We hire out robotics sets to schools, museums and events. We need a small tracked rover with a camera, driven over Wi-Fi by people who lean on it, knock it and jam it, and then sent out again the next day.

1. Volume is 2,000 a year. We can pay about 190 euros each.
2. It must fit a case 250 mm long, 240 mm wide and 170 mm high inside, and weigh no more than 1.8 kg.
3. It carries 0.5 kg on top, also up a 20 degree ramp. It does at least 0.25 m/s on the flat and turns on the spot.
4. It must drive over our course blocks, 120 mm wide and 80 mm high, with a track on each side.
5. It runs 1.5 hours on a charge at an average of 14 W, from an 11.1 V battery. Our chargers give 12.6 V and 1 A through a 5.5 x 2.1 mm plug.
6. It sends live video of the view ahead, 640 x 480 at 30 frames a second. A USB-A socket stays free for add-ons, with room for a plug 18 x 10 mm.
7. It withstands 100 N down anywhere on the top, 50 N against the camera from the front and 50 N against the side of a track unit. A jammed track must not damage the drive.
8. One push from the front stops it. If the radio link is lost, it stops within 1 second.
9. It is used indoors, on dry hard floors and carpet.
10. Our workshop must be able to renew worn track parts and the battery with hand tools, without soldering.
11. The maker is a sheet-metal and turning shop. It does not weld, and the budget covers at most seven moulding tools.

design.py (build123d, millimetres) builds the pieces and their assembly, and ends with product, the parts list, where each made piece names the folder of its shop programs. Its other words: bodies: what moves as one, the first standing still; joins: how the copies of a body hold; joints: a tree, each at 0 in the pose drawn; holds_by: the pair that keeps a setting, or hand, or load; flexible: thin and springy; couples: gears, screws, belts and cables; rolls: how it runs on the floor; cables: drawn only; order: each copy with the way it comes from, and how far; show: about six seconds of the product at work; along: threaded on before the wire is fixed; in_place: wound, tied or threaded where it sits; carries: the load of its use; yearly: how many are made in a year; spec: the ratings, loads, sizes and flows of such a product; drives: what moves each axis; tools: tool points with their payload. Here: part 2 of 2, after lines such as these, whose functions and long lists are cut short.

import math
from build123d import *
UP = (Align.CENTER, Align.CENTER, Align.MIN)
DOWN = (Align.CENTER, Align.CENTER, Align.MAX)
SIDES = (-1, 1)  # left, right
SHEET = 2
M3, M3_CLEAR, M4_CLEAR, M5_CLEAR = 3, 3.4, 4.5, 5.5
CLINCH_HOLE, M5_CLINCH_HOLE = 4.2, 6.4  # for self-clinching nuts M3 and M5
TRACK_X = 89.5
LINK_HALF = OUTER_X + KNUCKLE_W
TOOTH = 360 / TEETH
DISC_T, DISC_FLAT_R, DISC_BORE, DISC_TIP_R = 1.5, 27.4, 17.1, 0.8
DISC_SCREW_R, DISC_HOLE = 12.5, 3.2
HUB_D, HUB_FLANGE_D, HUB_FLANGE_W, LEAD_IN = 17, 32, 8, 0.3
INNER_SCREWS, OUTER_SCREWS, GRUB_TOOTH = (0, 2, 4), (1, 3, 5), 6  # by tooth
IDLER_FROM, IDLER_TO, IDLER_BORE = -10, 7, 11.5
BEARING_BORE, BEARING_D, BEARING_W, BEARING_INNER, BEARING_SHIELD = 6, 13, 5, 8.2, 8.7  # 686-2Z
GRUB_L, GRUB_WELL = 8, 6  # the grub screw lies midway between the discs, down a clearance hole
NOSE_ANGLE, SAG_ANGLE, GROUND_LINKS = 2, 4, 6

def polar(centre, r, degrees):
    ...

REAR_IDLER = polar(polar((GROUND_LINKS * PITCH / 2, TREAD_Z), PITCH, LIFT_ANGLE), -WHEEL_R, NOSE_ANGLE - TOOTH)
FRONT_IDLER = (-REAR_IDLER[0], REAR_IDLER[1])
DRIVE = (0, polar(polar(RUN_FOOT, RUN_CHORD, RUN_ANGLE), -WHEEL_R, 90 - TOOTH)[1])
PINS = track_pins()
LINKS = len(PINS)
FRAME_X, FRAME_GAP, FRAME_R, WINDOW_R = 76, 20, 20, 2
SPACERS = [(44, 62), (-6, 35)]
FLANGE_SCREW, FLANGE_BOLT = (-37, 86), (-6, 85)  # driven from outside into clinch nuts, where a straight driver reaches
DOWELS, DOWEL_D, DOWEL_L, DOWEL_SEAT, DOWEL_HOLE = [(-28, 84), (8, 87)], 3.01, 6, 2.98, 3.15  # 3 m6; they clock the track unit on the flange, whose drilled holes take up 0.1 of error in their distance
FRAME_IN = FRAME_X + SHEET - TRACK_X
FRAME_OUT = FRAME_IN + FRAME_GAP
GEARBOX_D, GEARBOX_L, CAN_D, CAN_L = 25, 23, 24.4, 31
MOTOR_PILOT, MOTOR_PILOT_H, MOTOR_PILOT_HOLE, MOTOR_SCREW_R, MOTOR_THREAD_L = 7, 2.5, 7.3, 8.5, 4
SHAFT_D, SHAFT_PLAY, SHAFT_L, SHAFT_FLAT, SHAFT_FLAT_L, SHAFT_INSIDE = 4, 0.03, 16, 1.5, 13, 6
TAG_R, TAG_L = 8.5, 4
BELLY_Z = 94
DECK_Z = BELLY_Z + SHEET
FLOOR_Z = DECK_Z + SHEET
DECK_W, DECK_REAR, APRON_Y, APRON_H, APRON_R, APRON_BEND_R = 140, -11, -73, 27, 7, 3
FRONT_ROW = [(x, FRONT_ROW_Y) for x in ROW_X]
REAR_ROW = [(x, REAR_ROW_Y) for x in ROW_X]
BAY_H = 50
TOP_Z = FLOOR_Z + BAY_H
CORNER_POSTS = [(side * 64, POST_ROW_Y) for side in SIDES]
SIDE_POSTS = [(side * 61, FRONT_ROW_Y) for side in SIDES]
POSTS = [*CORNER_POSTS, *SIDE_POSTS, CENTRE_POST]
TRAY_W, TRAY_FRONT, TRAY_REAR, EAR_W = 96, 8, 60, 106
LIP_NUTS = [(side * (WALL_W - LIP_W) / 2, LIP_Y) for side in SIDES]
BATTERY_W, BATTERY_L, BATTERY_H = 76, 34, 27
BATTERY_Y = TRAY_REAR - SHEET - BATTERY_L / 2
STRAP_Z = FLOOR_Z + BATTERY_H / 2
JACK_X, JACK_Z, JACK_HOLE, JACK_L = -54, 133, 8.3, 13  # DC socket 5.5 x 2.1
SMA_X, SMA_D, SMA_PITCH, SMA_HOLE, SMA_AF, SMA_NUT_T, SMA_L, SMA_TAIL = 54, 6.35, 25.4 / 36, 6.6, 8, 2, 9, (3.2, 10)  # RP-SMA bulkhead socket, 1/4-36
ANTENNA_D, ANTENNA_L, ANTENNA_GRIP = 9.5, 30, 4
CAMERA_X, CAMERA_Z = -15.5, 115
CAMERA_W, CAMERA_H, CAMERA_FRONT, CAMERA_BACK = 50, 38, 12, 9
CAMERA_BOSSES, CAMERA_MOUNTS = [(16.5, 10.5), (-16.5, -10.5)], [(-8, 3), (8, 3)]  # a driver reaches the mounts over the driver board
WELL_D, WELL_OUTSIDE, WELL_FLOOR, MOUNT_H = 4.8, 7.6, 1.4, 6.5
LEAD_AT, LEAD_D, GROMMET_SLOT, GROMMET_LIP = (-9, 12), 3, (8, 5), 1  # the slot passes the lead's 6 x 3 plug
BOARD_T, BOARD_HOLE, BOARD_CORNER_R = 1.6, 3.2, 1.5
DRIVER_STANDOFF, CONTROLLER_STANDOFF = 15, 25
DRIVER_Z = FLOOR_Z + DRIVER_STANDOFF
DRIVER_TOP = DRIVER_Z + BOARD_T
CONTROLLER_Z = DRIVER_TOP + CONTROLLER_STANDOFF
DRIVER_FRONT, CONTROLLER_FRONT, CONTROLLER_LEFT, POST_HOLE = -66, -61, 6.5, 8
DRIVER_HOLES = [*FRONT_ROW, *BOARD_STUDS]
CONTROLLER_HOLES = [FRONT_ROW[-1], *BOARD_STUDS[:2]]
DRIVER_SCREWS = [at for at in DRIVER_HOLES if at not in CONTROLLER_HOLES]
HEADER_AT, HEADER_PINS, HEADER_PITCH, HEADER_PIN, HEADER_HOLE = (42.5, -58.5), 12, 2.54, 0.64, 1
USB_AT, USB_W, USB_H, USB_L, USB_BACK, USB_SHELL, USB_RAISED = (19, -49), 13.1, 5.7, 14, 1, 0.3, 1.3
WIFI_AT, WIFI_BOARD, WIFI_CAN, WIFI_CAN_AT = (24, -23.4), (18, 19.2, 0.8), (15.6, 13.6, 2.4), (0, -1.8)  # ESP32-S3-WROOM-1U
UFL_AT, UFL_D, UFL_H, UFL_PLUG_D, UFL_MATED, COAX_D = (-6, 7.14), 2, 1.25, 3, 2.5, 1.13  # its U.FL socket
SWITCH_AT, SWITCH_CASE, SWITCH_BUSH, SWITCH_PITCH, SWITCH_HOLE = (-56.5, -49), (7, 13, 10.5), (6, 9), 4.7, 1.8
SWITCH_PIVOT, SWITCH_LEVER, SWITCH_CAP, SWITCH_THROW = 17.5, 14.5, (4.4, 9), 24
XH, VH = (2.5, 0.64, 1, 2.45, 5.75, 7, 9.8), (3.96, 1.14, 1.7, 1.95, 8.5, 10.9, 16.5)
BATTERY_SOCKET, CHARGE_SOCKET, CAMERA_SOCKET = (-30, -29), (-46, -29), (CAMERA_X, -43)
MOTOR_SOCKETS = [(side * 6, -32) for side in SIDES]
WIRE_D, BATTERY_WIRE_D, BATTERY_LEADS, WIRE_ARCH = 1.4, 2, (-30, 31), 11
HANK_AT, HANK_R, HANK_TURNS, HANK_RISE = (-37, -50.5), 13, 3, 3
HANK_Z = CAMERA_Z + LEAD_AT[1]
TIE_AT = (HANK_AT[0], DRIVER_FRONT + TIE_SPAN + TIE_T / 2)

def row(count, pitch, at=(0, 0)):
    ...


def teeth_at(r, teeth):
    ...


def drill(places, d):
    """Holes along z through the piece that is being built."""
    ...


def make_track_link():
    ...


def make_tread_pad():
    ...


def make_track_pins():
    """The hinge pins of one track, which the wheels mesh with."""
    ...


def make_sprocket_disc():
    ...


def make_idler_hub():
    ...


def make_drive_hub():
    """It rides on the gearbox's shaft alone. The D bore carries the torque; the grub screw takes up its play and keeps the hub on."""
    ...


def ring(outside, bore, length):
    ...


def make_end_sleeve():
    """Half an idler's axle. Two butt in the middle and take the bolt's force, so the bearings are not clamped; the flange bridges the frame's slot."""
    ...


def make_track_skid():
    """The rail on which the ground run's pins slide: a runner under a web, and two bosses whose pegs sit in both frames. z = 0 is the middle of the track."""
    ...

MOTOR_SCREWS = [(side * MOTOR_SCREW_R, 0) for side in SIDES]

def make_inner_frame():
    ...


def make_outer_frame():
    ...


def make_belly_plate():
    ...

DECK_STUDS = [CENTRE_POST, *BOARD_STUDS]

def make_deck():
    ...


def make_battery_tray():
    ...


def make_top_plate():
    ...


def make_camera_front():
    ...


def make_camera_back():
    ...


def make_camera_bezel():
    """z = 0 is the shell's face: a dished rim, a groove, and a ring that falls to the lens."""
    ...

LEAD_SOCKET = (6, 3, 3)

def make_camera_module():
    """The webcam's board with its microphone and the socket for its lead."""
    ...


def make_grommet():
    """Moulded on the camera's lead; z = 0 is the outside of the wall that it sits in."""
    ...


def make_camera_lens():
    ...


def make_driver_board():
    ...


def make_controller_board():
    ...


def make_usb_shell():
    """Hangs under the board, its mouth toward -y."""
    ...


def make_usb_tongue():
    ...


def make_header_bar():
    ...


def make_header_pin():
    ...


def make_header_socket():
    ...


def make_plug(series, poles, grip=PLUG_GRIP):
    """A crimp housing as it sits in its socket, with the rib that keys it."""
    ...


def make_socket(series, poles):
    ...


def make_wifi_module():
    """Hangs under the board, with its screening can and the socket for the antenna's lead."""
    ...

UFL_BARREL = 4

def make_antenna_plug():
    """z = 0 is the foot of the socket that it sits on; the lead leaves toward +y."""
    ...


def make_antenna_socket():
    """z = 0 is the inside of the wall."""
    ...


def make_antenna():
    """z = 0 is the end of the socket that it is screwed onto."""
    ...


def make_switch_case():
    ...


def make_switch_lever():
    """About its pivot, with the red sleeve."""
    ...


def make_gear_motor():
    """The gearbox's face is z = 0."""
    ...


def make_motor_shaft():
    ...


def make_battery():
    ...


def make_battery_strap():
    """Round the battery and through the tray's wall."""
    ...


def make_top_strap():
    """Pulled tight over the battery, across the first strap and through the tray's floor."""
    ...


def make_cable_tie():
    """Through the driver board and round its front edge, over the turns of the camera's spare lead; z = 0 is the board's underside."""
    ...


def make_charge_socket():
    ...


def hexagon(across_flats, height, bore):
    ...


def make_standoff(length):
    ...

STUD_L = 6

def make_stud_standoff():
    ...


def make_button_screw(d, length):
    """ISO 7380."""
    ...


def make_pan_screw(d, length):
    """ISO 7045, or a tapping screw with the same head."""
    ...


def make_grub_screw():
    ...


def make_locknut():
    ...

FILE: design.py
def make_clinch_nut(d):
    body, height, shank = {3: (6.3, 1.5, CLINCH_HOLE), 5: (8.7, 2, M5_CLINCH_HOLE)}[d]
    with BuildPart() as nut:
        Cylinder(body / 2, height, align=UP)
        Cylinder(shank / 2, 0.9, align=DOWN)
        drill([(0, 0)], d)
    return nut.part


def make_rod(d, length):
    """A dowel pin or a clinch stud."""
    with BuildPart() as rod:  # the stud's head, which sinks flush into the sheet, is left off
        Cylinder(d / 2, length, align=UP)
        chamfer(rod.edges().filter_by(GeomType.CIRCLE), d / 10)
    return rod.part


# Places

FLIP = Rot(180, 0, 0)
WASHER_T = 1
CAMERA = Pos(CAMERA_X, APRON_Y - CAMERA_BACK, CAMERA_Z) * Rot(90, 0, 0)
JACK = Pos(JACK_X, TRAY_REAR, JACK_Z) * Rot(-90, 0, 0)
SMA = Pos(SMA_X, TRAY_REAR - SHEET, JACK_Z) * Rot(-90, 0, 0)
UFL = Pos(*WIFI_AT, CONTROLLER_Z) * Pos(*UFL_AT, -WIFI_BOARD[2])
SWITCH = Pos(*SWITCH_AT, DRIVER_TOP)


def across(side, at, along=0, angle=0):
    """On a track unit at (y, z): its z points outward and starts at the track's middle."""
    return Pos(side * (TRACK_X + along), *at) * Rot(angle, 0, 0) * Location(Plane((0, 0, 0), (0, 1, 0), (side, 0, 0)))


def link_place(side, k):
    (y0, z0), (y1, z1) = PINS[k], PINS[(k + 1) % LINKS]
    return Pos(side * TRACK_X, (y0 + y1) / 2, (z0 + z1) / 2) * Rot(math.degrees(math.atan2(z0 - z1, y0 - y1)), 0, 0)


def frame_place(side, along):
    return Pos(side * (TRACK_X + along + SHEET / 2) - SHEET / 2, 0, 0) * Location(Plane.YZ)


def upright(side, along=0):
    """For what is drawn flat and alike front and rear: its z points outward."""
    return Pos(side * (TRACK_X + along), 0, 0) * Rot(0, 0, 90 - side * 90) * Location(Plane.YZ)


TRACKS = [(side, k) for side in SIDES for k in range(LINKS)]
SPROCKETS = [across(side, DRIVE, angle=90) for side in SIDES]
IDLERS = [across(side, at, angle=angle) for side in SIDES for at, angle in ((FRONT_IDLER, 180 - NOSE_ANGLE), (REAR_IDLER, NOSE_ANGLE))]
WHEELS = SPROCKETS + IDLERS
MOTORS = [across(side, DRIVE, FRAME_IN - SHEET) for side in SIDES]
BEARINGS = [idler * Pos(0, 0, z) for idler in IDLERS for z in (IDLER_FROM, IDLER_TO - BEARING_W)]
DISC_FACE = HUB_FLANGE_W / 2 + DISC_T
DISC_SCREWS = [*[Pos(*at, -DISC_FACE) * FLIP for at in teeth_at(DISC_SCREW_R, INNER_SCREWS)], *[Pos(*at, DISC_FACE) for at in teeth_at(DISC_SCREW_R, OUTER_SCREWS)]]
ON_FLAT = Rot(0, 0, GRUB_TOOTH * TOOTH)

if __name__ == "__main__":
    link, pad, pins, disc = make_track_link(), make_tread_pad(), make_track_pins(), make_sprocket_disc()
    drive_hub, idler_hub, end_sleeve, skid = make_drive_hub(), make_idler_hub(), make_end_sleeve(), make_track_skid()
    inner_frame, outer_frame, motor, shaft = make_inner_frame(), make_outer_frame(), make_gear_motor(), make_motor_shaft()
    inner_ring, outer_ring = ring(BEARING_INNER, BEARING_BORE, BEARING_W), ring(BEARING_D, BEARING_SHIELD, BEARING_W)
    m3x5, m3x6, m5x8 = (make_button_screw(*size) for size in ((3, 5), (3, 6), (5, 8)))
    axle, pan_m3x6, pan_m3x10, shell_screw, mount_screw = (make_pan_screw(*size) for size in ((4, 30), (3, 6), (3, 10), (2.2, 9.5), (2.2, 6.5)))
    grub, locknut, m5_nut, washer, clinch_nut = make_grub_screw(), make_locknut(), make_clinch_nut(5), ring(10, 5.3, WASHER_T), make_clinch_nut(3)
    dowel, stud, stud_standoff, header_pin = make_rod(DOWEL_D, DOWEL_L), make_rod(M3, 8), make_stud_standoff(), make_header_pin()
    spacer, post, standoff = make_standoff(FRAME_GAP), make_standoff(BAY_H), make_standoff(DRIVER_STANDOFF)
    motor_socket, motor_plug = make_socket(XH, 2), make_plug(XH, 2)
    assembly = Compound(children=[
        Pos(0, 0, BELLY_Z) * make_belly_plate(),  # Belly plate-1
        Pos(0, 0, DECK_Z) * make_deck(),  # Deck-1
        Pos(0, 0, DECK_Z) * make_battery_tray(),  # Battery tray-1
        Pos(0, 0, TOP_Z) * make_top_plate(),  # Top plate-1
        *[frame_place(side, FRAME_IN - SHEET) * inner_frame for side in SIDES],  # Inner frame
        *[frame_place(side, FRAME_OUT) * outer_frame for side in SIDES],  # Outer frame
        *[across(side, at, FRAME_IN) * spacer for side in SIDES for at in SPACERS],  # Frame spacer
        *[across(side, at, FRAME_IN - SHEET) * FLIP * m3x6 for side in SIDES for at in SPACERS],  # Inner spacer screw
        *[across(side, at, FRAME_OUT + SHEET) * m3x6 for side in SIDES for at in SPACERS],  # Outer spacer screw
        *[upright(side) * skid for side in SIDES],  # Track skid
        *[across(side, at, FRAME_IN - 2 * SHEET) * dowel for side in SIDES for at in DOWELS],  # Flange dowel
        *[across(side, FLANGE_SCREW, FRAME_IN) * m3x6 for side in SIDES],  # Flange screw
        *[across(side, FLANGE_BOLT, FRAME_IN + WASHER_T) * m5x8 for side in SIDES],  # Flange bolt
        *[across(side, FLANGE_BOLT, FRAME_IN) * washer for side in SIDES],  # Flange washer
        *[across(side, FLANGE_BOLT, FRAME_IN - 2 * SHEET) * FLIP * m5_nut for side in SIDES],  # Flange nut
        *[across(side, FLANGE_SCREW, FRAME_IN - 2 * SHEET) * FLIP * clinch_nut for side in SIDES],  # Flange screw nut
        *[place * motor for place in MOTORS],  # Gear motor
        *[place * Pos(0, 0, FRAME_IN - SHEET) * ON_FLAT * shaft for place in SPROCKETS],  # Motor shaft
        *[place * Pos(*at, SHEET) * m3x5 for place in MOTORS for at in MOTOR_SCREWS],  # Motor screw
        *[place * drive_hub for place in SPROCKETS],  # Drive hub
        *[place * ON_FLAT * Pos(SHAFT_FLAT + GRUB_L, 0, 0) * Rot(0, 90, 0) * grub for place in SPROCKETS],  # Grub screw
        *[place * idler_hub for place in IDLERS],  # Idler hub
        *[place * inner_ring for place in BEARINGS],  # Bearing inner ring
        *[place * outer_ring for place in BEARINGS],  # Bearing outer ring
        *[place * at * end_sleeve for place in IDLERS for at in (Pos(0, 0, FRAME_IN), Pos(0, 0, FRAME_OUT) * FLIP)],  # End sleeve
        *[place * Pos(0, 0, FRAME_IN - SHEET) * FLIP * axle for place in IDLERS],  # Axle bolt
        *[place * Pos(0, 0, FRAME_OUT + SHEET) * locknut for place in IDLERS],  # Axle nut
        *[place * turn * Pos(0, 0, HUB_FLANGE_W / 2) * disc for place in WHEELS for turn in (FLIP, Location())],  # Sprocket disc
        *[place * at * m3x6 for place in WHEELS for at in DISC_SCREWS],  # Disc screw
        *[link_place(side, k) * link for side, k in TRACKS],  # Track link
        *[link_place(side, k) * pad for side, k in TRACKS],  # Tread pad
        *[upright(side, -LINK_HALF) * pins for side in SIDES],  # Track pins
        *[Pos(*at, BELLY_Z) * FLIP * pan_m3x10 for at in FRONT_ROW + SIDE_POSTS],  # Deck screw
        *[Pos(*at, BELLY_Z) * FLIP * pan_m3x6 for at in REAR_ROW],  # Tray screw
        *[Pos(*at, DECK_Z) * FLIP * pan_m3x6 for at in CORNER_POSTS],  # Post screw
        *[Pos(*at, TOP_Z + SHEET) * pan_m3x6 for at in POSTS + LIP_NUTS],  # Top screw
        *[Pos(*at, FLOOR_Z) * clinch_nut for at in REAR_ROW],  # Clinch nut
        *[Pos(*at, TOP_Z - SHEET) * FLIP * clinch_nut for at in LIP_NUTS],  # Clinch nut
        *[Pos(*at, DECK_Z) * stud for at in DECK_STUDS],  # Clinch stud
        *[Pos(*at, FLOOR_Z) * post for at in POSTS],  # Top standoff
        *[Pos(*at, FLOOR_Z) * standoff for at in DRIVER_HOLES],  # Driver standoff
        *[Pos(*at, DRIVER_TOP) * stud_standoff for at in CONTROLLER_HOLES],  # Controller standoff
        *[Pos(*at, DRIVER_TOP) * m3x6 for at in DRIVER_SCREWS],  # Driver screw
        *[Pos(*at, CONTROLLER_Z + BOARD_T) * m3x6 for at in CONTROLLER_HOLES],  # Controller screw
        Pos(0, 0, DRIVER_Z) * make_driver_board(),  # Driver board-1
        Pos(0, 0, CONTROLLER_Z) * make_controller_board(),  # Controller board-1
        Pos(*WIFI_AT, CONTROLLER_Z) * make_wifi_module(),  # Wi-Fi module-1
        UFL * make_antenna_plug(),  # Antenna plug-1
        SMA * make_antenna_socket(),  # Antenna socket-1
        SMA * Pos(0, 0, SHEET) * hexagon(SMA_AF, SMA_NUT_T, SMA_D),  # Antenna nut-1
        SMA * Pos(0, 0, SMA_L) * make_antenna(),  # Antenna-1
        Pos(*USB_AT, CONTROLLER_Z) * make_usb_shell(),  # USB socket-1
        Pos(*USB_AT, CONTROLLER_Z) * make_usb_tongue(),  # USB tongue-1
        Pos(*HEADER_AT, CONTROLLER_Z) * make_header_bar(),  # Pin header-1
        *[Pos(*at, CONTROLLER_Z) * header_pin for at in row(HEADER_PINS, HEADER_PITCH, HEADER_AT)],  # Header pin
        Pos(*HEADER_AT, DRIVER_TOP) * make_header_socket(),  # Header socket-1
        Pos(*BATTERY_SOCKET, DRIVER_TOP) * make_socket(VH, 2),  # Battery socket-1
        Pos(*BATTERY_SOCKET, DRIVER_TOP) * make_plug(VH, 2),  # Battery plug-1
        Pos(*CHARGE_SOCKET, DRIVER_TOP) * make_socket(XH, 3),  # Charge lead socket-1
        Pos(*CHARGE_SOCKET, DRIVER_TOP) * make_plug(XH, 3),  # Charge lead plug-1
        Pos(*CAMERA_SOCKET, DRIVER_TOP) * make_socket(XH, 4),  # Camera socket-1
        Pos(*CAMERA_SOCKET, DRIVER_TOP) * make_plug(XH, 4),  # Camera plug-1
        *[Pos(*at, DRIVER_TOP) * motor_socket for at in MOTOR_SOCKETS],  # Motor socket
        *[Pos(*at, DRIVER_TOP) * motor_plug for at in MOTOR_SOCKETS],  # Motor plug
        SWITCH * make_switch_case(),  # Main switch-1
        SWITCH * Pos(0, 0, SWITCH_PIVOT) * Rot(-SWITCH_THROW / 2, 0, 0) * make_switch_lever(),  # Switch lever-1
        Pos(0, BATTERY_Y, FLOOR_Z) * make_battery(),  # Battery-1
        Pos(0, BATTERY_Y, STRAP_Z) * make_battery_strap(),  # Battery strap-1
        Pos(0, BATTERY_Y, STRAP_Z) * make_top_strap(),  # Top strap-1
        Pos(TIE_AT[0], DRIVER_FRONT, DRIVER_Z) * make_cable_tie(),  # Cable tie-1
        JACK * make_charge_socket(),  # Charge jack-1
        JACK * Pos(0, 0, -SHEET) * FLIP * hexagon(10, 2, 8),  # Jack nut-1
        CAMERA * make_camera_front(),  # Camera front-1
        CAMERA * make_camera_back(),  # Camera back-1
        CAMERA * Pos(0, 0, CAMERA_FRONT) * make_camera_bezel(),  # Camera bezel-1
        CAMERA * Pos(*LEAD_AT, -CAMERA_BACK) * make_grommet(),  # Grommet-1
        CAMERA * make_camera_module(),  # Camera module-1
        CAMERA * make_camera_lens(),  # Camera lens-1
        *[CAMERA * Pos(*at, -BOARD_T - WELL_FLOOR) * FLIP * shell_screw for at in CAMERA_BOSSES],  # Shell screw
        *[CAMERA * Pos(*at, -CAMERA_BACK - SHEET) * FLIP * mount_screw for at in CAMERA_MOUNTS],  # Camera screw
    ])


def copies(piece, count, group=0):
    """The names of count copies of a piece; group 0 is the first so many, 1 the next."""
    return [f"{piece}-{group * count + k + 1}" for k in range(count)]


def put(names, way=None, travel=30):
    step = {"put": [names] if isinstance(names, str) else names}
    return step | {"from": [round(v, 4) for v in way], "travel": travel} if way else step


def thread(male, d, pitch, start, end):
    return {"male": male, "d": d, "pitch": pitch, "from": list(start), "to": list(end)}


def made(folder, material, finish):
    return {"folder": folder, "material": material, "finish": finish}


def bought(name, material, finish, grams, *threads):
    return {"bought": name, "material": material, "finish": finish, "grams": grams} | ({"threads": list(threads)} if threads else {})


def bought_standoff(length, finish, grams):
    ends = [thread(False, M3, 0.5, (0, 0, z), (0, 0, length / 2)) for z in (0, length)]
    return bought(f"hexagon standoff M3 x {length}, female-female, 5.5 across flats, brass", "brass", finish, grams, *ends)


ABOVE, BELOW, FRONT, REAR = (0, 0, 1), (0, 0, -1), (0, -1, 0), (0, 1, 0)
WHEEL_NAMES = ["left drive", "right drive", "left front idler", "left rear idler", "right front idler", "right rear idler"]
CLOSING_LINK = 6  # on the front idler, where both its hinges stand open
WHEEL_DISCS = [copies("Sprocket disc", 2, n) for n in range(len(WHEELS))]


def wheel_body(n):
    own = [f"{piece}-{n + 1}" for piece in ("Drive hub", "Motor shaft", "Grub screw")] if n < 2 else [f"Idler hub-{n - 1}", *copies("Bearing outer ring", 2, n - 2)]
    return own + WHEEL_DISCS[n] + copies("Disc screw", len(DISC_SCREWS), n)


def disc_steps(n, out, back):
    screws = copies("Disc screw", len(DISC_SCREWS), n)
    return [put(WHEEL_DISCS[n][0], back), put(screws[:len(INNER_SCREWS)], back), put(WHEEL_DISCS[n][1], out), put(screws[len(INNER_SCREWS):], out)]


def track_unit_steps(s):
    """Builds the left (0) or right (1) track unit aside, bolts it to the belly plate, and then fits its sprocket and track."""
    side, n, name = SIDES[s], s + 1, ("left", "right")[s]
    out, back = (side, 0, 0), (-side, 0, 0)
    idlers = (2 * s, 2 * s + 1)
    wheels = [{"group": f"{name} sprocket", "steps": [put(f"Drive hub-{n}"), *disc_steps(s, out, back)]}]
    for i in idlers:
        near, far = zip(copies("Bearing inner ring", 2, i), copies("Bearing outer ring", 2, i))
        sleeves = [put(sleeve, way) for sleeve, way in zip(copies("End sleeve", 2, i), (back, out))]
        wheels.append({"group": f"idler {i + 1}", "steps": [put(f"Idler hub-{i + 1}"), put(list(near), back), put(list(far), out), *disc_steps(i + 2, out, back), *sleeves]})
    track = []
    for k in [(CLOSING_LINK + 1 + j) % LINKS for j in range(LINKS)]:
        number, shoe = s * LINKS + k + 1, Plane(link_place(side, k))
        wheels.append({"group": f"shoe {number}", "steps": [put(f"Track link-{number}"), put(f"Tread pad-{number}", shoe.z_dir, 15)]})  # the pad is moulded on
        track.append(put(f"@shoe {number}", shoe.z_dir if k == CLOSING_LINK else (shoe.z_dir - 2 * shoe.y_dir).normalized(), 25))
    unit = [
        put(f"Inner frame-{n}"), put(copies("Flange dowel", len(DOWELS), s), out), put([f"Gear motor-{n}", f"Motor shaft-{n}"], back), put(copies("Motor screw", 2, s), out),
        put(copies("Frame spacer", len(SPACERS), s), out), put(copies("Inner spacer screw", len(SPACERS), s), back), put(f"Track skid-{n}", out),
        *[put(f"@idler {i + 1}", way, 60) for i, way in zip(idlers, (FRONT, REAR))], put(copies("Axle bolt", 2, s), back, 40),
        put(f"Outer frame-{n}", out), put(copies("Outer spacer screw", len(SPACERS), s), out), put(copies("Axle nut", 2, s), out),
    ]
    return [
        *wheels, {"group": f"{name} track unit", "steps": unit}, put(f"@{name} track unit", out, 80),
        put(f"Flange screw-{n}", out), put(f"Flange washer-{n}", out), put(f"Flange bolt-{n}", out),
        put(f"@{name} sprocket", out), put(f"Grub screw-{n}", Plane(SPROCKETS[s] * ON_FLAT).x_dir),
        *track, {"put": [f"Track pins-{n}"], "path": [[-side * TRACK_X, 0, 0], [0, -250, 0]]},  # pinned one by one on the bench, and only the last pin in place, from the tunnel
    ]


def cable(d, colour, *points):
    return {"d": d, "finish": f"{colour} plastic", "through": [["chassis", list(at), list(way)] for at, way in points]}


def into_plug(series, at, way=FRONT):
    """The arch in which a wire comes down into its plug."""
    top = DRIVER_TOP + series[-1]
    return [((at[0] - way[0] * WIRE_ARCH, at[1] - way[1] * WIRE_ARCH, top + WIRE_ARCH), way), ((*at, top), BELOW)]


def motor_leads(side, socket):
    tag, turn = side * (FRAME_X - GEARBOX_L - CAN_L - TAG_L), WIRE_ARCH / 2
    poles = row(2, XH[0], socket)[::-side]
    return [cable(WIRE_D, colour, ((tag, y, DRIVE[1]), (-side, 0, 0)), ((tag - side * turn, y, DRIVE[1] + turn), ABOVE), *into_plug(XH, pole))
            for colour, y, pole in zip(("red", "black"), (TAG_R, -TAG_R), poles)]


def battery_leads():
    top = FLOOR_Z + BATTERY_H
    return [cable(BATTERY_WIRE_D, colour, ((x, y, top), ABOVE), ((x, y - WIRE_ARCH, top + WIRE_ARCH), FRONT), *into_plug(VH, pole))
            for colour, (x, y), pole in zip(("red", "black"), row(2, VH[0], BATTERY_LEADS), row(2, VH[0], BATTERY_SOCKET))]


def charge_leads():
    return [cable(WIRE_D, colour, ((x, y, JACK_Z), FRONT), ((pole[0], 0, JACK_Z), FRONT), *into_plug(XH, pole))
            for colour, (x, y), pole in zip(("red", "black"), row(2, 2 * XH[0], (JACK_X, TRAY_REAR - JACK_L)), row(2, 2 * XH[0], CHARGE_SOCKET))]


def antenna_lead():
    plug, socket = (UFL * Pos(0, UFL_BARREL, -0.75 * UFL_MATED)).position, (SMA * Pos(0, 0, -SMA_TAIL[1])).position
    return cable(COAX_D, "black", (plug, REAR), (socket, REAR))


def camera_lead():
    start = (CAMERA * Pos(*LEAD_AT, -BOARD_T - LEAD_SOCKET[2])).position
    hank = [((*polar(HANK_AT, HANK_R, 90 * k), HANK_Z + k * HANK_RISE / 4), (*polar((0, 0), 1, 90 * k + 90), 0)) for k in range(4 * HANK_TURNS)]
    return cable(LEAD_D, "black", (start, REAR), *hank, *into_plug(XH, CAMERA_SOCKET, (*polar((0, 0), 1, 60), 0)))


DRIVER_PARTS = ["Header socket-1", "Battery socket-1", "Charge lead socket-1", "Camera socket-1", *copies("Motor socket", 2)]
PLUGS = ["Battery plug-1", "Charge lead plug-1", "Camera plug-1", *copies("Motor plug", 2)]
STRAPS = ["Battery strap-1", "Top strap-1"]
HEADER = ["Pin header-1", *copies("Header pin", HEADER_PINS)]
MOTOR_NAME = "gear motor 25 mm, 12 V, 75:1, 120 rpm, 0.3 N m, stall 1 N m at 2 A, D shaft 4 x 16"
CAMERA_NAME = "USB camera module 5 V 0.6 W, MJPEG 640 x 480 at 30 frames a second, with M12 lens and microphone"
SWITCH_NAME = "toggle switch for circuit boards, on-on, SPDT, 6 A 28 V, red sleeve"
HEADER_NAME = "pin header 1x12, 2.54 mm pitch, long pins"
ANTENNA_LEAD_NAME = "antenna lead 100 long, U.FL plug to RP-SMA bulkhead socket"
USB_NAME = "USB-A socket, angled, for circuit boards"

product = {
    "name": "Tracked camera rover",
    "yearly": 2000,
    "pieces": {
        "Belly plate": made("belly_plate", "aluminium 5052-H32", "#9a9ea8 anodised aluminium"),
        "Deck": made("deck", "aluminium 5052-H32", "#2f93e0 anodised aluminium"),
        "Battery tray": made("battery_tray", "aluminium 5052-H32", "black anodised aluminium"),
        "Top plate": made("top_plate", "aluminium 5052-H32", "aluminium"),
        "Inner frame": made("inner_frame", "aluminium 6061-T6", "#5c5e68 anodised aluminium"),
        "Outer frame": made("outer_frame", "aluminium 6061-T6", "#5c5e68 anodised aluminium"),
        "Track link": made("track_link", "PA6", "black plastic"),
        "Tread pad": made("tread_pad", "TPE", "#38383b rubber"),
        "Sprocket disc": made("sprocket_disc", "aluminium 6061-T6", "aluminium"),
        "Drive hub": made("drive_hub", "aluminium 6061-T6", "aluminium"),
        "Idler hub": made("idler_hub", "aluminium 6061-T6", "aluminium"),
        "End sleeve": made("end_sleeve", "brass C360", "brass"),
        "Track skid": made("track_skid", "acetal (POM)", "black plastic"),
        "Camera front": made("camera_front", "ABS", "#5f9be6 plastic"),
        "Camera back": made("camera_back", "ABS", "#5f9be6 plastic"),
        "Camera bezel": made("camera_bezel", "ABS", "chrome"),
        "Driver board": made("driver_board", "FR4", "green plastic"),
        "Controller board": made("controller_board", "FR4", "green plastic"),
        "Gear motor": bought(MOTOR_NAME, "steel", "zinc steel", 93, *[thread(False, M3, 0.5, (*at, 0), (*at, -MOTOR_THREAD_L)) for at in MOTOR_SCREWS]),
        "Motor shaft": bought(MOTOR_NAME, "steel", "steel", 2),
        "Track pins": bought(f"set of {LINKS} round-head track pins 2 x 28, knurled under the head, hard-drawn stainless", "stainless steel 304", "stainless steel", 17),
        "Bearing inner ring": {"bought": "BEARING 686"},
        "Bearing outer ring": {"bought": "BEARING 686"},
        "Flange dowel": {"bought": "ISO2338 3x6"},
        "Grub screw": {"bought": "ISO4026 M3x8"},
        "Axle bolt": {"bought": "ISO7045 M4x30"},
        "Axle nut": {"bought": "ISO10511 M4"},
        "Flange bolt": {"bought": "ISO7380 M5x8", "finish": "zinc steel"},
        "Flange washer": {"bought": "ISO7089 M5"},
        "Flange nut": {"bought": "CLINCH M5"},
        "Flange screw nut": {"bought": "CLINCH M3"},
        "Motor screw": {"bought": "ISO7380 M3x5", "finish": "zinc steel"},
        **{f"{use} screw": {"bought": "ISO7380 M3x6", "finish": "zinc steel"} for use in ("Inner spacer", "Outer spacer", "Disc", "Flange", "Driver", "Controller")},
        **{f"{use} screw": {"bought": "ISO7045 M3x6"} for use in ("Top", "Tray", "Post")},
        "Deck screw": {"bought": "ISO7045 M3x10"},
        "Shell screw": {"bought": "TAPPING 2.2x9.5"},
        "Camera screw": {"bought": "TAPPING 2.2x6.5"},
        "Clinch nut": {"bought": "CLINCH M3"},
        "Clinch stud": {"bought": "STUD M3x8"},
        "Frame spacer": bought_standoff(FRAME_GAP, "nickel", 3.5),
        "Top standoff": bought_standoff(BAY_H, "nickel", 9.5),
        "Driver standoff": bought_standoff(DRIVER_STANDOFF, "brass", 2.5),
        "Controller standoff": bought("male-female hexagon standoff M3 x 25 + 6, 5.5 across flats, brass", "brass", "nickel", 5.5, thread(True, M3, 0.5, (0, 0, 0), (0, 0, -STUD_L)), thread(False, M3, 0.5, (0, 0, CONTROLLER_STANDOFF), (0, 0, CONTROLLER_STANDOFF - STUD_L))),
        "Wi-Fi module": bought("Wi-Fi module ESP32-S3-WROOM-1U, 3.3 V 1 W, with U.FL socket", "FR4", "nickel", 2.5),
        "Antenna plug": bought("U.FL plug of the " + ANTENNA_LEAD_NAME, "brass", "brass", 0.1),
        "Antenna socket": bought(ANTENNA_LEAD_NAME, "brass", "brass", 3, thread(True, SMA_D, SMA_PITCH, (0, 0, 0), (0, 0, SMA_L))),
        "Antenna nut": bought("panel nut 1/4-36, 8 across flats, 2 thick", "brass", "brass", 0.4, thread(False, SMA_D, SMA_PITCH, (0, 0, 0), (0, 0, SMA_NUT_T))),
        "Antenna": bought("stub antenna 2.4 GHz, RP-SMA", "TPE", "black plastic", 4, thread(False, SMA_D, SMA_PITCH, (0, 0, -ANTENNA_GRIP), (0, 0, 0))),
        "USB socket": bought(USB_NAME, "steel", "nickel", 1.2),
        "USB tongue": bought(USB_NAME, "PBT", "white plastic", 0.6),
        "Pin header": bought(HEADER_NAME, "PBT", "black plastic", 0.3),
        "Header pin": bought(HEADER_NAME, "brass", "tinned", 0.09),
        "Header socket": bought("pin socket 1x12, 2.54 mm pitch, 3 A", "PBT", "black plastic", 0.9),
        "Battery socket": bought("JST VH socket, 2 poles, 10 A", "PA66", "white plastic", 0.7),
        "Battery plug": bought("JST VH plug, 2 poles, 10 A", "PA66", "white plastic", 0.8),
        **{f"{use} {half}": bought(f"JST XH {half}, {poles} poles, 3 A", "PA66", "white plastic", 0.15 * poles) for use, poles in (("Motor", 2), ("Charge lead", 3), ("Camera", 4)) for half in ("socket", "plug")},
        "Main switch": bought(SWITCH_NAME, "brass", "brass", 4),
        "Switch lever": bought(SWITCH_NAME, "brass", "#b81f3a plastic", 0.8),
        "Battery": bought("lithium-ion battery pack 11.1 V 2200 mAh with a protection board that balances the cells and cuts off by its own thermistor", "lithium-ion cells", "black plastic", 165),
        "Battery strap": bought("hook-and-loop strap 12 x 300", "fabric", "black fabric", 2.5),
        "Top strap": bought("hook-and-loop strap 12 x 280", "fabric", "black fabric", 2.4),
        "Charge jack": {"bought": "JACK 5.5x2.1"},
        "Jack nut": bought("panel nut M8 x 1, 10 across flats, 2 thick", "brass", "nickel", 0.6, thread(False, 8, 1, (0, 0, 0), (0, 0, 2))),
        "Grommet": bought("oval rubber grommet for a slot 8 x 5 in a wall of 2, moulded on the camera's lead", "EPDM rubber", "black rubber", 0.1),
        "Cable tie": bought("cable tie 2.5 x 100, nylon, 80 N", "PA66", "black plastic", 0.2) | {"flexible": True},
        "Camera module": bought(CAMERA_NAME, "FR4", "green plastic", 4),
        "Camera lens": bought(CAMERA_NAME, "PC", "black plastic", 3),
    },
    # Each rear axle can be set 5 either way in its slots to tension the track, and is drawn clamped
    "bodies": {"chassis": ["Belly plate-1"], **{name: wheel_body(n) for n, name in enumerate(WHEEL_NAMES)}, "switch lever": ["Switch lever-1"]},
    "joins": [
        *[[pad, link, "overmould"] for pad, link in zip(copies("Tread pad", len(TRACKS)), copies("Track link", len(TRACKS)))],
        *[[f"Track pins-{s + 1}", link, "press"] for s in (0, 1) for link in copies("Track link", LINKS, s)],  # tight in a link's outer knuckles only, free in its inner ones
        *[[dowel, f"Inner frame-{s + 1}", "press"] for s in (0, 1) for dowel in copies("Flange dowel", len(DOWELS), s)],
        *[[outer, f"Idler hub-{i + 1}", "press"] for i in range(len(IDLERS)) for outer in copies("Bearing outer ring", 2, i)],
        *[[nut, "Battery tray-1", "press"] for nut in copies("Clinch nut", len(REAR_ROW + LIP_NUTS))],
        *[[nut, "Belly plate-1", "press"] for nut in [*copies("Flange nut", 2), *copies("Flange screw nut", 2)]],
        *[[stud, "Deck-1", "press"] for stud in copies("Clinch stud", len(DECK_STUDS))],
        *[[part, "Driver board-1", "solder"] for part in [*DRIVER_PARTS, "Main switch-1"]],
        *[[part, "Controller board-1", "solder"] for part in ["Wi-Fi module-1", "USB socket-1", *HEADER[1:]]],
        ["Antenna plug-1", "Wi-Fi module-1", "press"],
        *[[plug, socket, "press"] for plug, socket in zip(PLUGS, DRIVER_PARTS[1:])],  # held by their contacts and small latches
        ["Camera bezel-1", "Camera front-1", "glue"],
        ["Cable tie-1", "Driver board-1", "tie"],
        *[[strap, held, "tie"] for strap in STRAPS for held in ("Battery-1", "Battery tray-1")],  # closed by their hooks and loops
    ],
    "joints": [
        *[{"name": name, "type": "hinge", "on": "chassis", "moves": name, "at": list(place.position), "axis": [1, 0, 0]} for name, place in zip(WHEEL_NAMES, WHEELS)],
        {"name": "main switch", "type": "hinge", "on": "chassis", "moves": "switch lever", "at": [*SWITCH_AT, DRIVER_TOP + SWITCH_PIVOT], "axis": [1, 0, 0], "range": [0, SWITCH_THROW], "holds_by": ["Main switch-1", "Switch lever-1"]},  # forward is on, so a push from the front stops the rover
    ],
    "couples": [{"follows": WHEEL_NAMES[2 + i], "drive": WHEEL_NAMES[i // 2], "between": list(discs), "belt": f"Track pins-{i // 2 + 1}"} for i in range(len(IDLERS)) for discs in zip(WHEEL_DISCS[2 + i], WHEEL_DISCS[i // 2])],
    "drives": [{"joint": WHEEL_NAMES[s], "by": [f"Gear motor-{s + 1}", f"Motor shaft-{s + 1}"], "rated": 0.3, "peak": 0.8, "speed": 720} for s in (0, 1)],  # the peak is at the bridge's limit
    "rolls": {"along": list(FRONT), "wheels": [[WHEEL_NAMES[s], *WHEEL_DISCS[s]] for s in (0, 1)]},
    "tools": [{"on": "Top plate-1", "at": [0, 0, TOP_Z + SHEET], "payload_kg": 0.5}],
    "carries": [{"on": ["Top plate-1"], "newtons": 5}],
    # 11.1 V, 5 A peak: battery, its leads, J1, fuse F1 (5 A, in a holder), main switch SW1, which is the stop and cuts both drives and the logic.
    # Left motor: bridge U1 (limited to 1.65 A), resettable fuse F3, J3, its pair of leads. Right motor: U2, F4, J4, its pair. The bridges brake by shorting.
    # F3 and F4 hold 0.75 A, over the rated 0.6 A, and trip from 1.5 A, so they cut off a jammed motor.
    # 12.6 V, 1 A from the pack's own plug-in charger: jack, its leads, J2, resettable fuse F2, SW1 in its off position, F1. With the rover on, the jack is dead.
    # 5 V, 2 A: converter U3; to the camera by J5 and its lead, and by the pin header J6 to the controller and its USB-A socket, whose lines a TVS array guards.
    # 3.3 V, 0.5 A: regulator on the controller board, for the USB hub and the Wi-Fi module, whose watchdog brakes both motors after 0.5 s without a command.
    # The module's coaxial lead runs to the antenna, which stands outside the metal bay on the rear wall.
    "cables": [*motor_leads(-1, MOTOR_SOCKETS[0]), *motor_leads(1, MOTOR_SOCKETS[1]), *battery_leads(), *charge_leads(), camera_lead(), antenna_lead()],
    "spec": {"size": [215, None, 150], "grams": 1500, "volts": 11.1, "watts": 14, "run_hours": 1.5,
             "loads": [{"on": "Top plate-1", "newtons": 100, "way": list(BELOW)}, {"on": "Camera front-1", "newtons": 50, "way": list(REAR)}, {"on": "Outer frame-1", "newtons": 50, "way": [1, 0, 0]},
                       *[{"joint": name, "newton_metres": 1} for name in WHEEL_NAMES[:2]]]},

    # The grub screws and all screws in the track units get medium threadlocker; the axle nuts are tightened to 1.2 N m.
    # Each rear axle is set so that, with the rear run taut, the front run sags 5 at the most as the track is turned through a link.
    "order": [
        put("Belly plate-1"), *[put([f"Flange nut-{s + 1}", f"Flange screw nut-{s + 1}"], (-side, 0, 0), 10) for s, side in enumerate(SIDES)],
        *track_unit_steps(0), *track_unit_steps(1),
        {"group": "camera", "steps": [put("Camera front-1"), put("Camera bezel-1", REAR), put(["Camera module-1", "Camera lens-1"], REAR), put("Camera back-1", REAR), put("Grommet-1", REAR, 10), put(copies("Shell screw", 2), REAR)]},  # the finished lead's small plug goes through the slot to the module before the back is closed
        {"group": "deck", "steps": [
            put("Deck-1"), put(copies("Clinch stud", len(DECK_STUDS)), BELOW), put("@camera", FRONT), put(copies("Camera screw", 2), REAR),
            put(copies("Driver standoff", len(DRIVER_HOLES))[len(FRONT_ROW):], ABOVE), put([*copies("Top standoff", 2), f"Top standoff-{len(POSTS)}"], ABOVE), put(copies("Post screw", 2), BELOW)]},
        put("@deck", FRONT, 70), put([*copies("Driver standoff", len(FRONT_ROW)), *copies("Top standoff", 2, 1)], ABOVE, 60), put(copies("Deck screw", len(FRONT_ROW + SIDE_POSTS)), BELOW),
        {"group": "tray", "steps": [
            put("Battery tray-1"), put(copies("Clinch nut", len(REAR_ROW)), ABOVE, 10), put(copies("Clinch nut", 2, 2), BELOW, 10), put("Charge jack-1", REAR), put("Jack nut-1", FRONT),
            put("Antenna socket-1", FRONT), put("Antenna nut-1", REAR)]},
        put("@tray", REAR, 70), put(copies("Tray screw", len(REAR_ROW)), BELOW),
        {"group": "driver", "steps": [put("Driver board-1"), put(DRIVER_PARTS, ABOVE), put(["Main switch-1", "Switch lever-1"], ABOVE)]},
        put("@driver", ABOVE, 50), put(copies("Driver screw", len(DRIVER_SCREWS)), ABOVE, 45), put(copies("Controller standoff", len(CONTROLLER_HOLES)), ABOVE, 45), put(PLUGS[1:], ABOVE, 40),
        {"put": ["Cable tie-1"], "in_place": "tied"},
        {"group": "controller", "steps": [put("Controller board-1"), put("Wi-Fi module-1", BELOW), put("Antenna plug-1", BELOW), put(["USB socket-1", "USB tongue-1"], BELOW), put(HEADER, BELOW)]},
        put("@controller", ABOVE, 40), put(copies("Controller screw", len(CONTROLLER_HOLES)), ABOVE),
        put("Battery-1", ABOVE, 60), *[{"put": [strap], "in_place": "tied"} for strap in STRAPS], put("Battery plug-1", ABOVE, 40),
        put("Top plate-1", ABOVE), put(copies("Top screw", len(POSTS + LIP_NUTS)), ABOVE), put("Antenna-1", REAR),
    ],
    "show": [
        {"move": {"main switch": SWITCH_THROW}, "seconds": 0.5},
        {"move": {"roll": 336}, "seconds": 2},
        {"move": {"roll": -168}, "seconds": 2.5},
        {"move": {"roll": 0}, "seconds": 1},
        {"move": {"main switch": 0}, "seconds": 0.5},
    ],
}
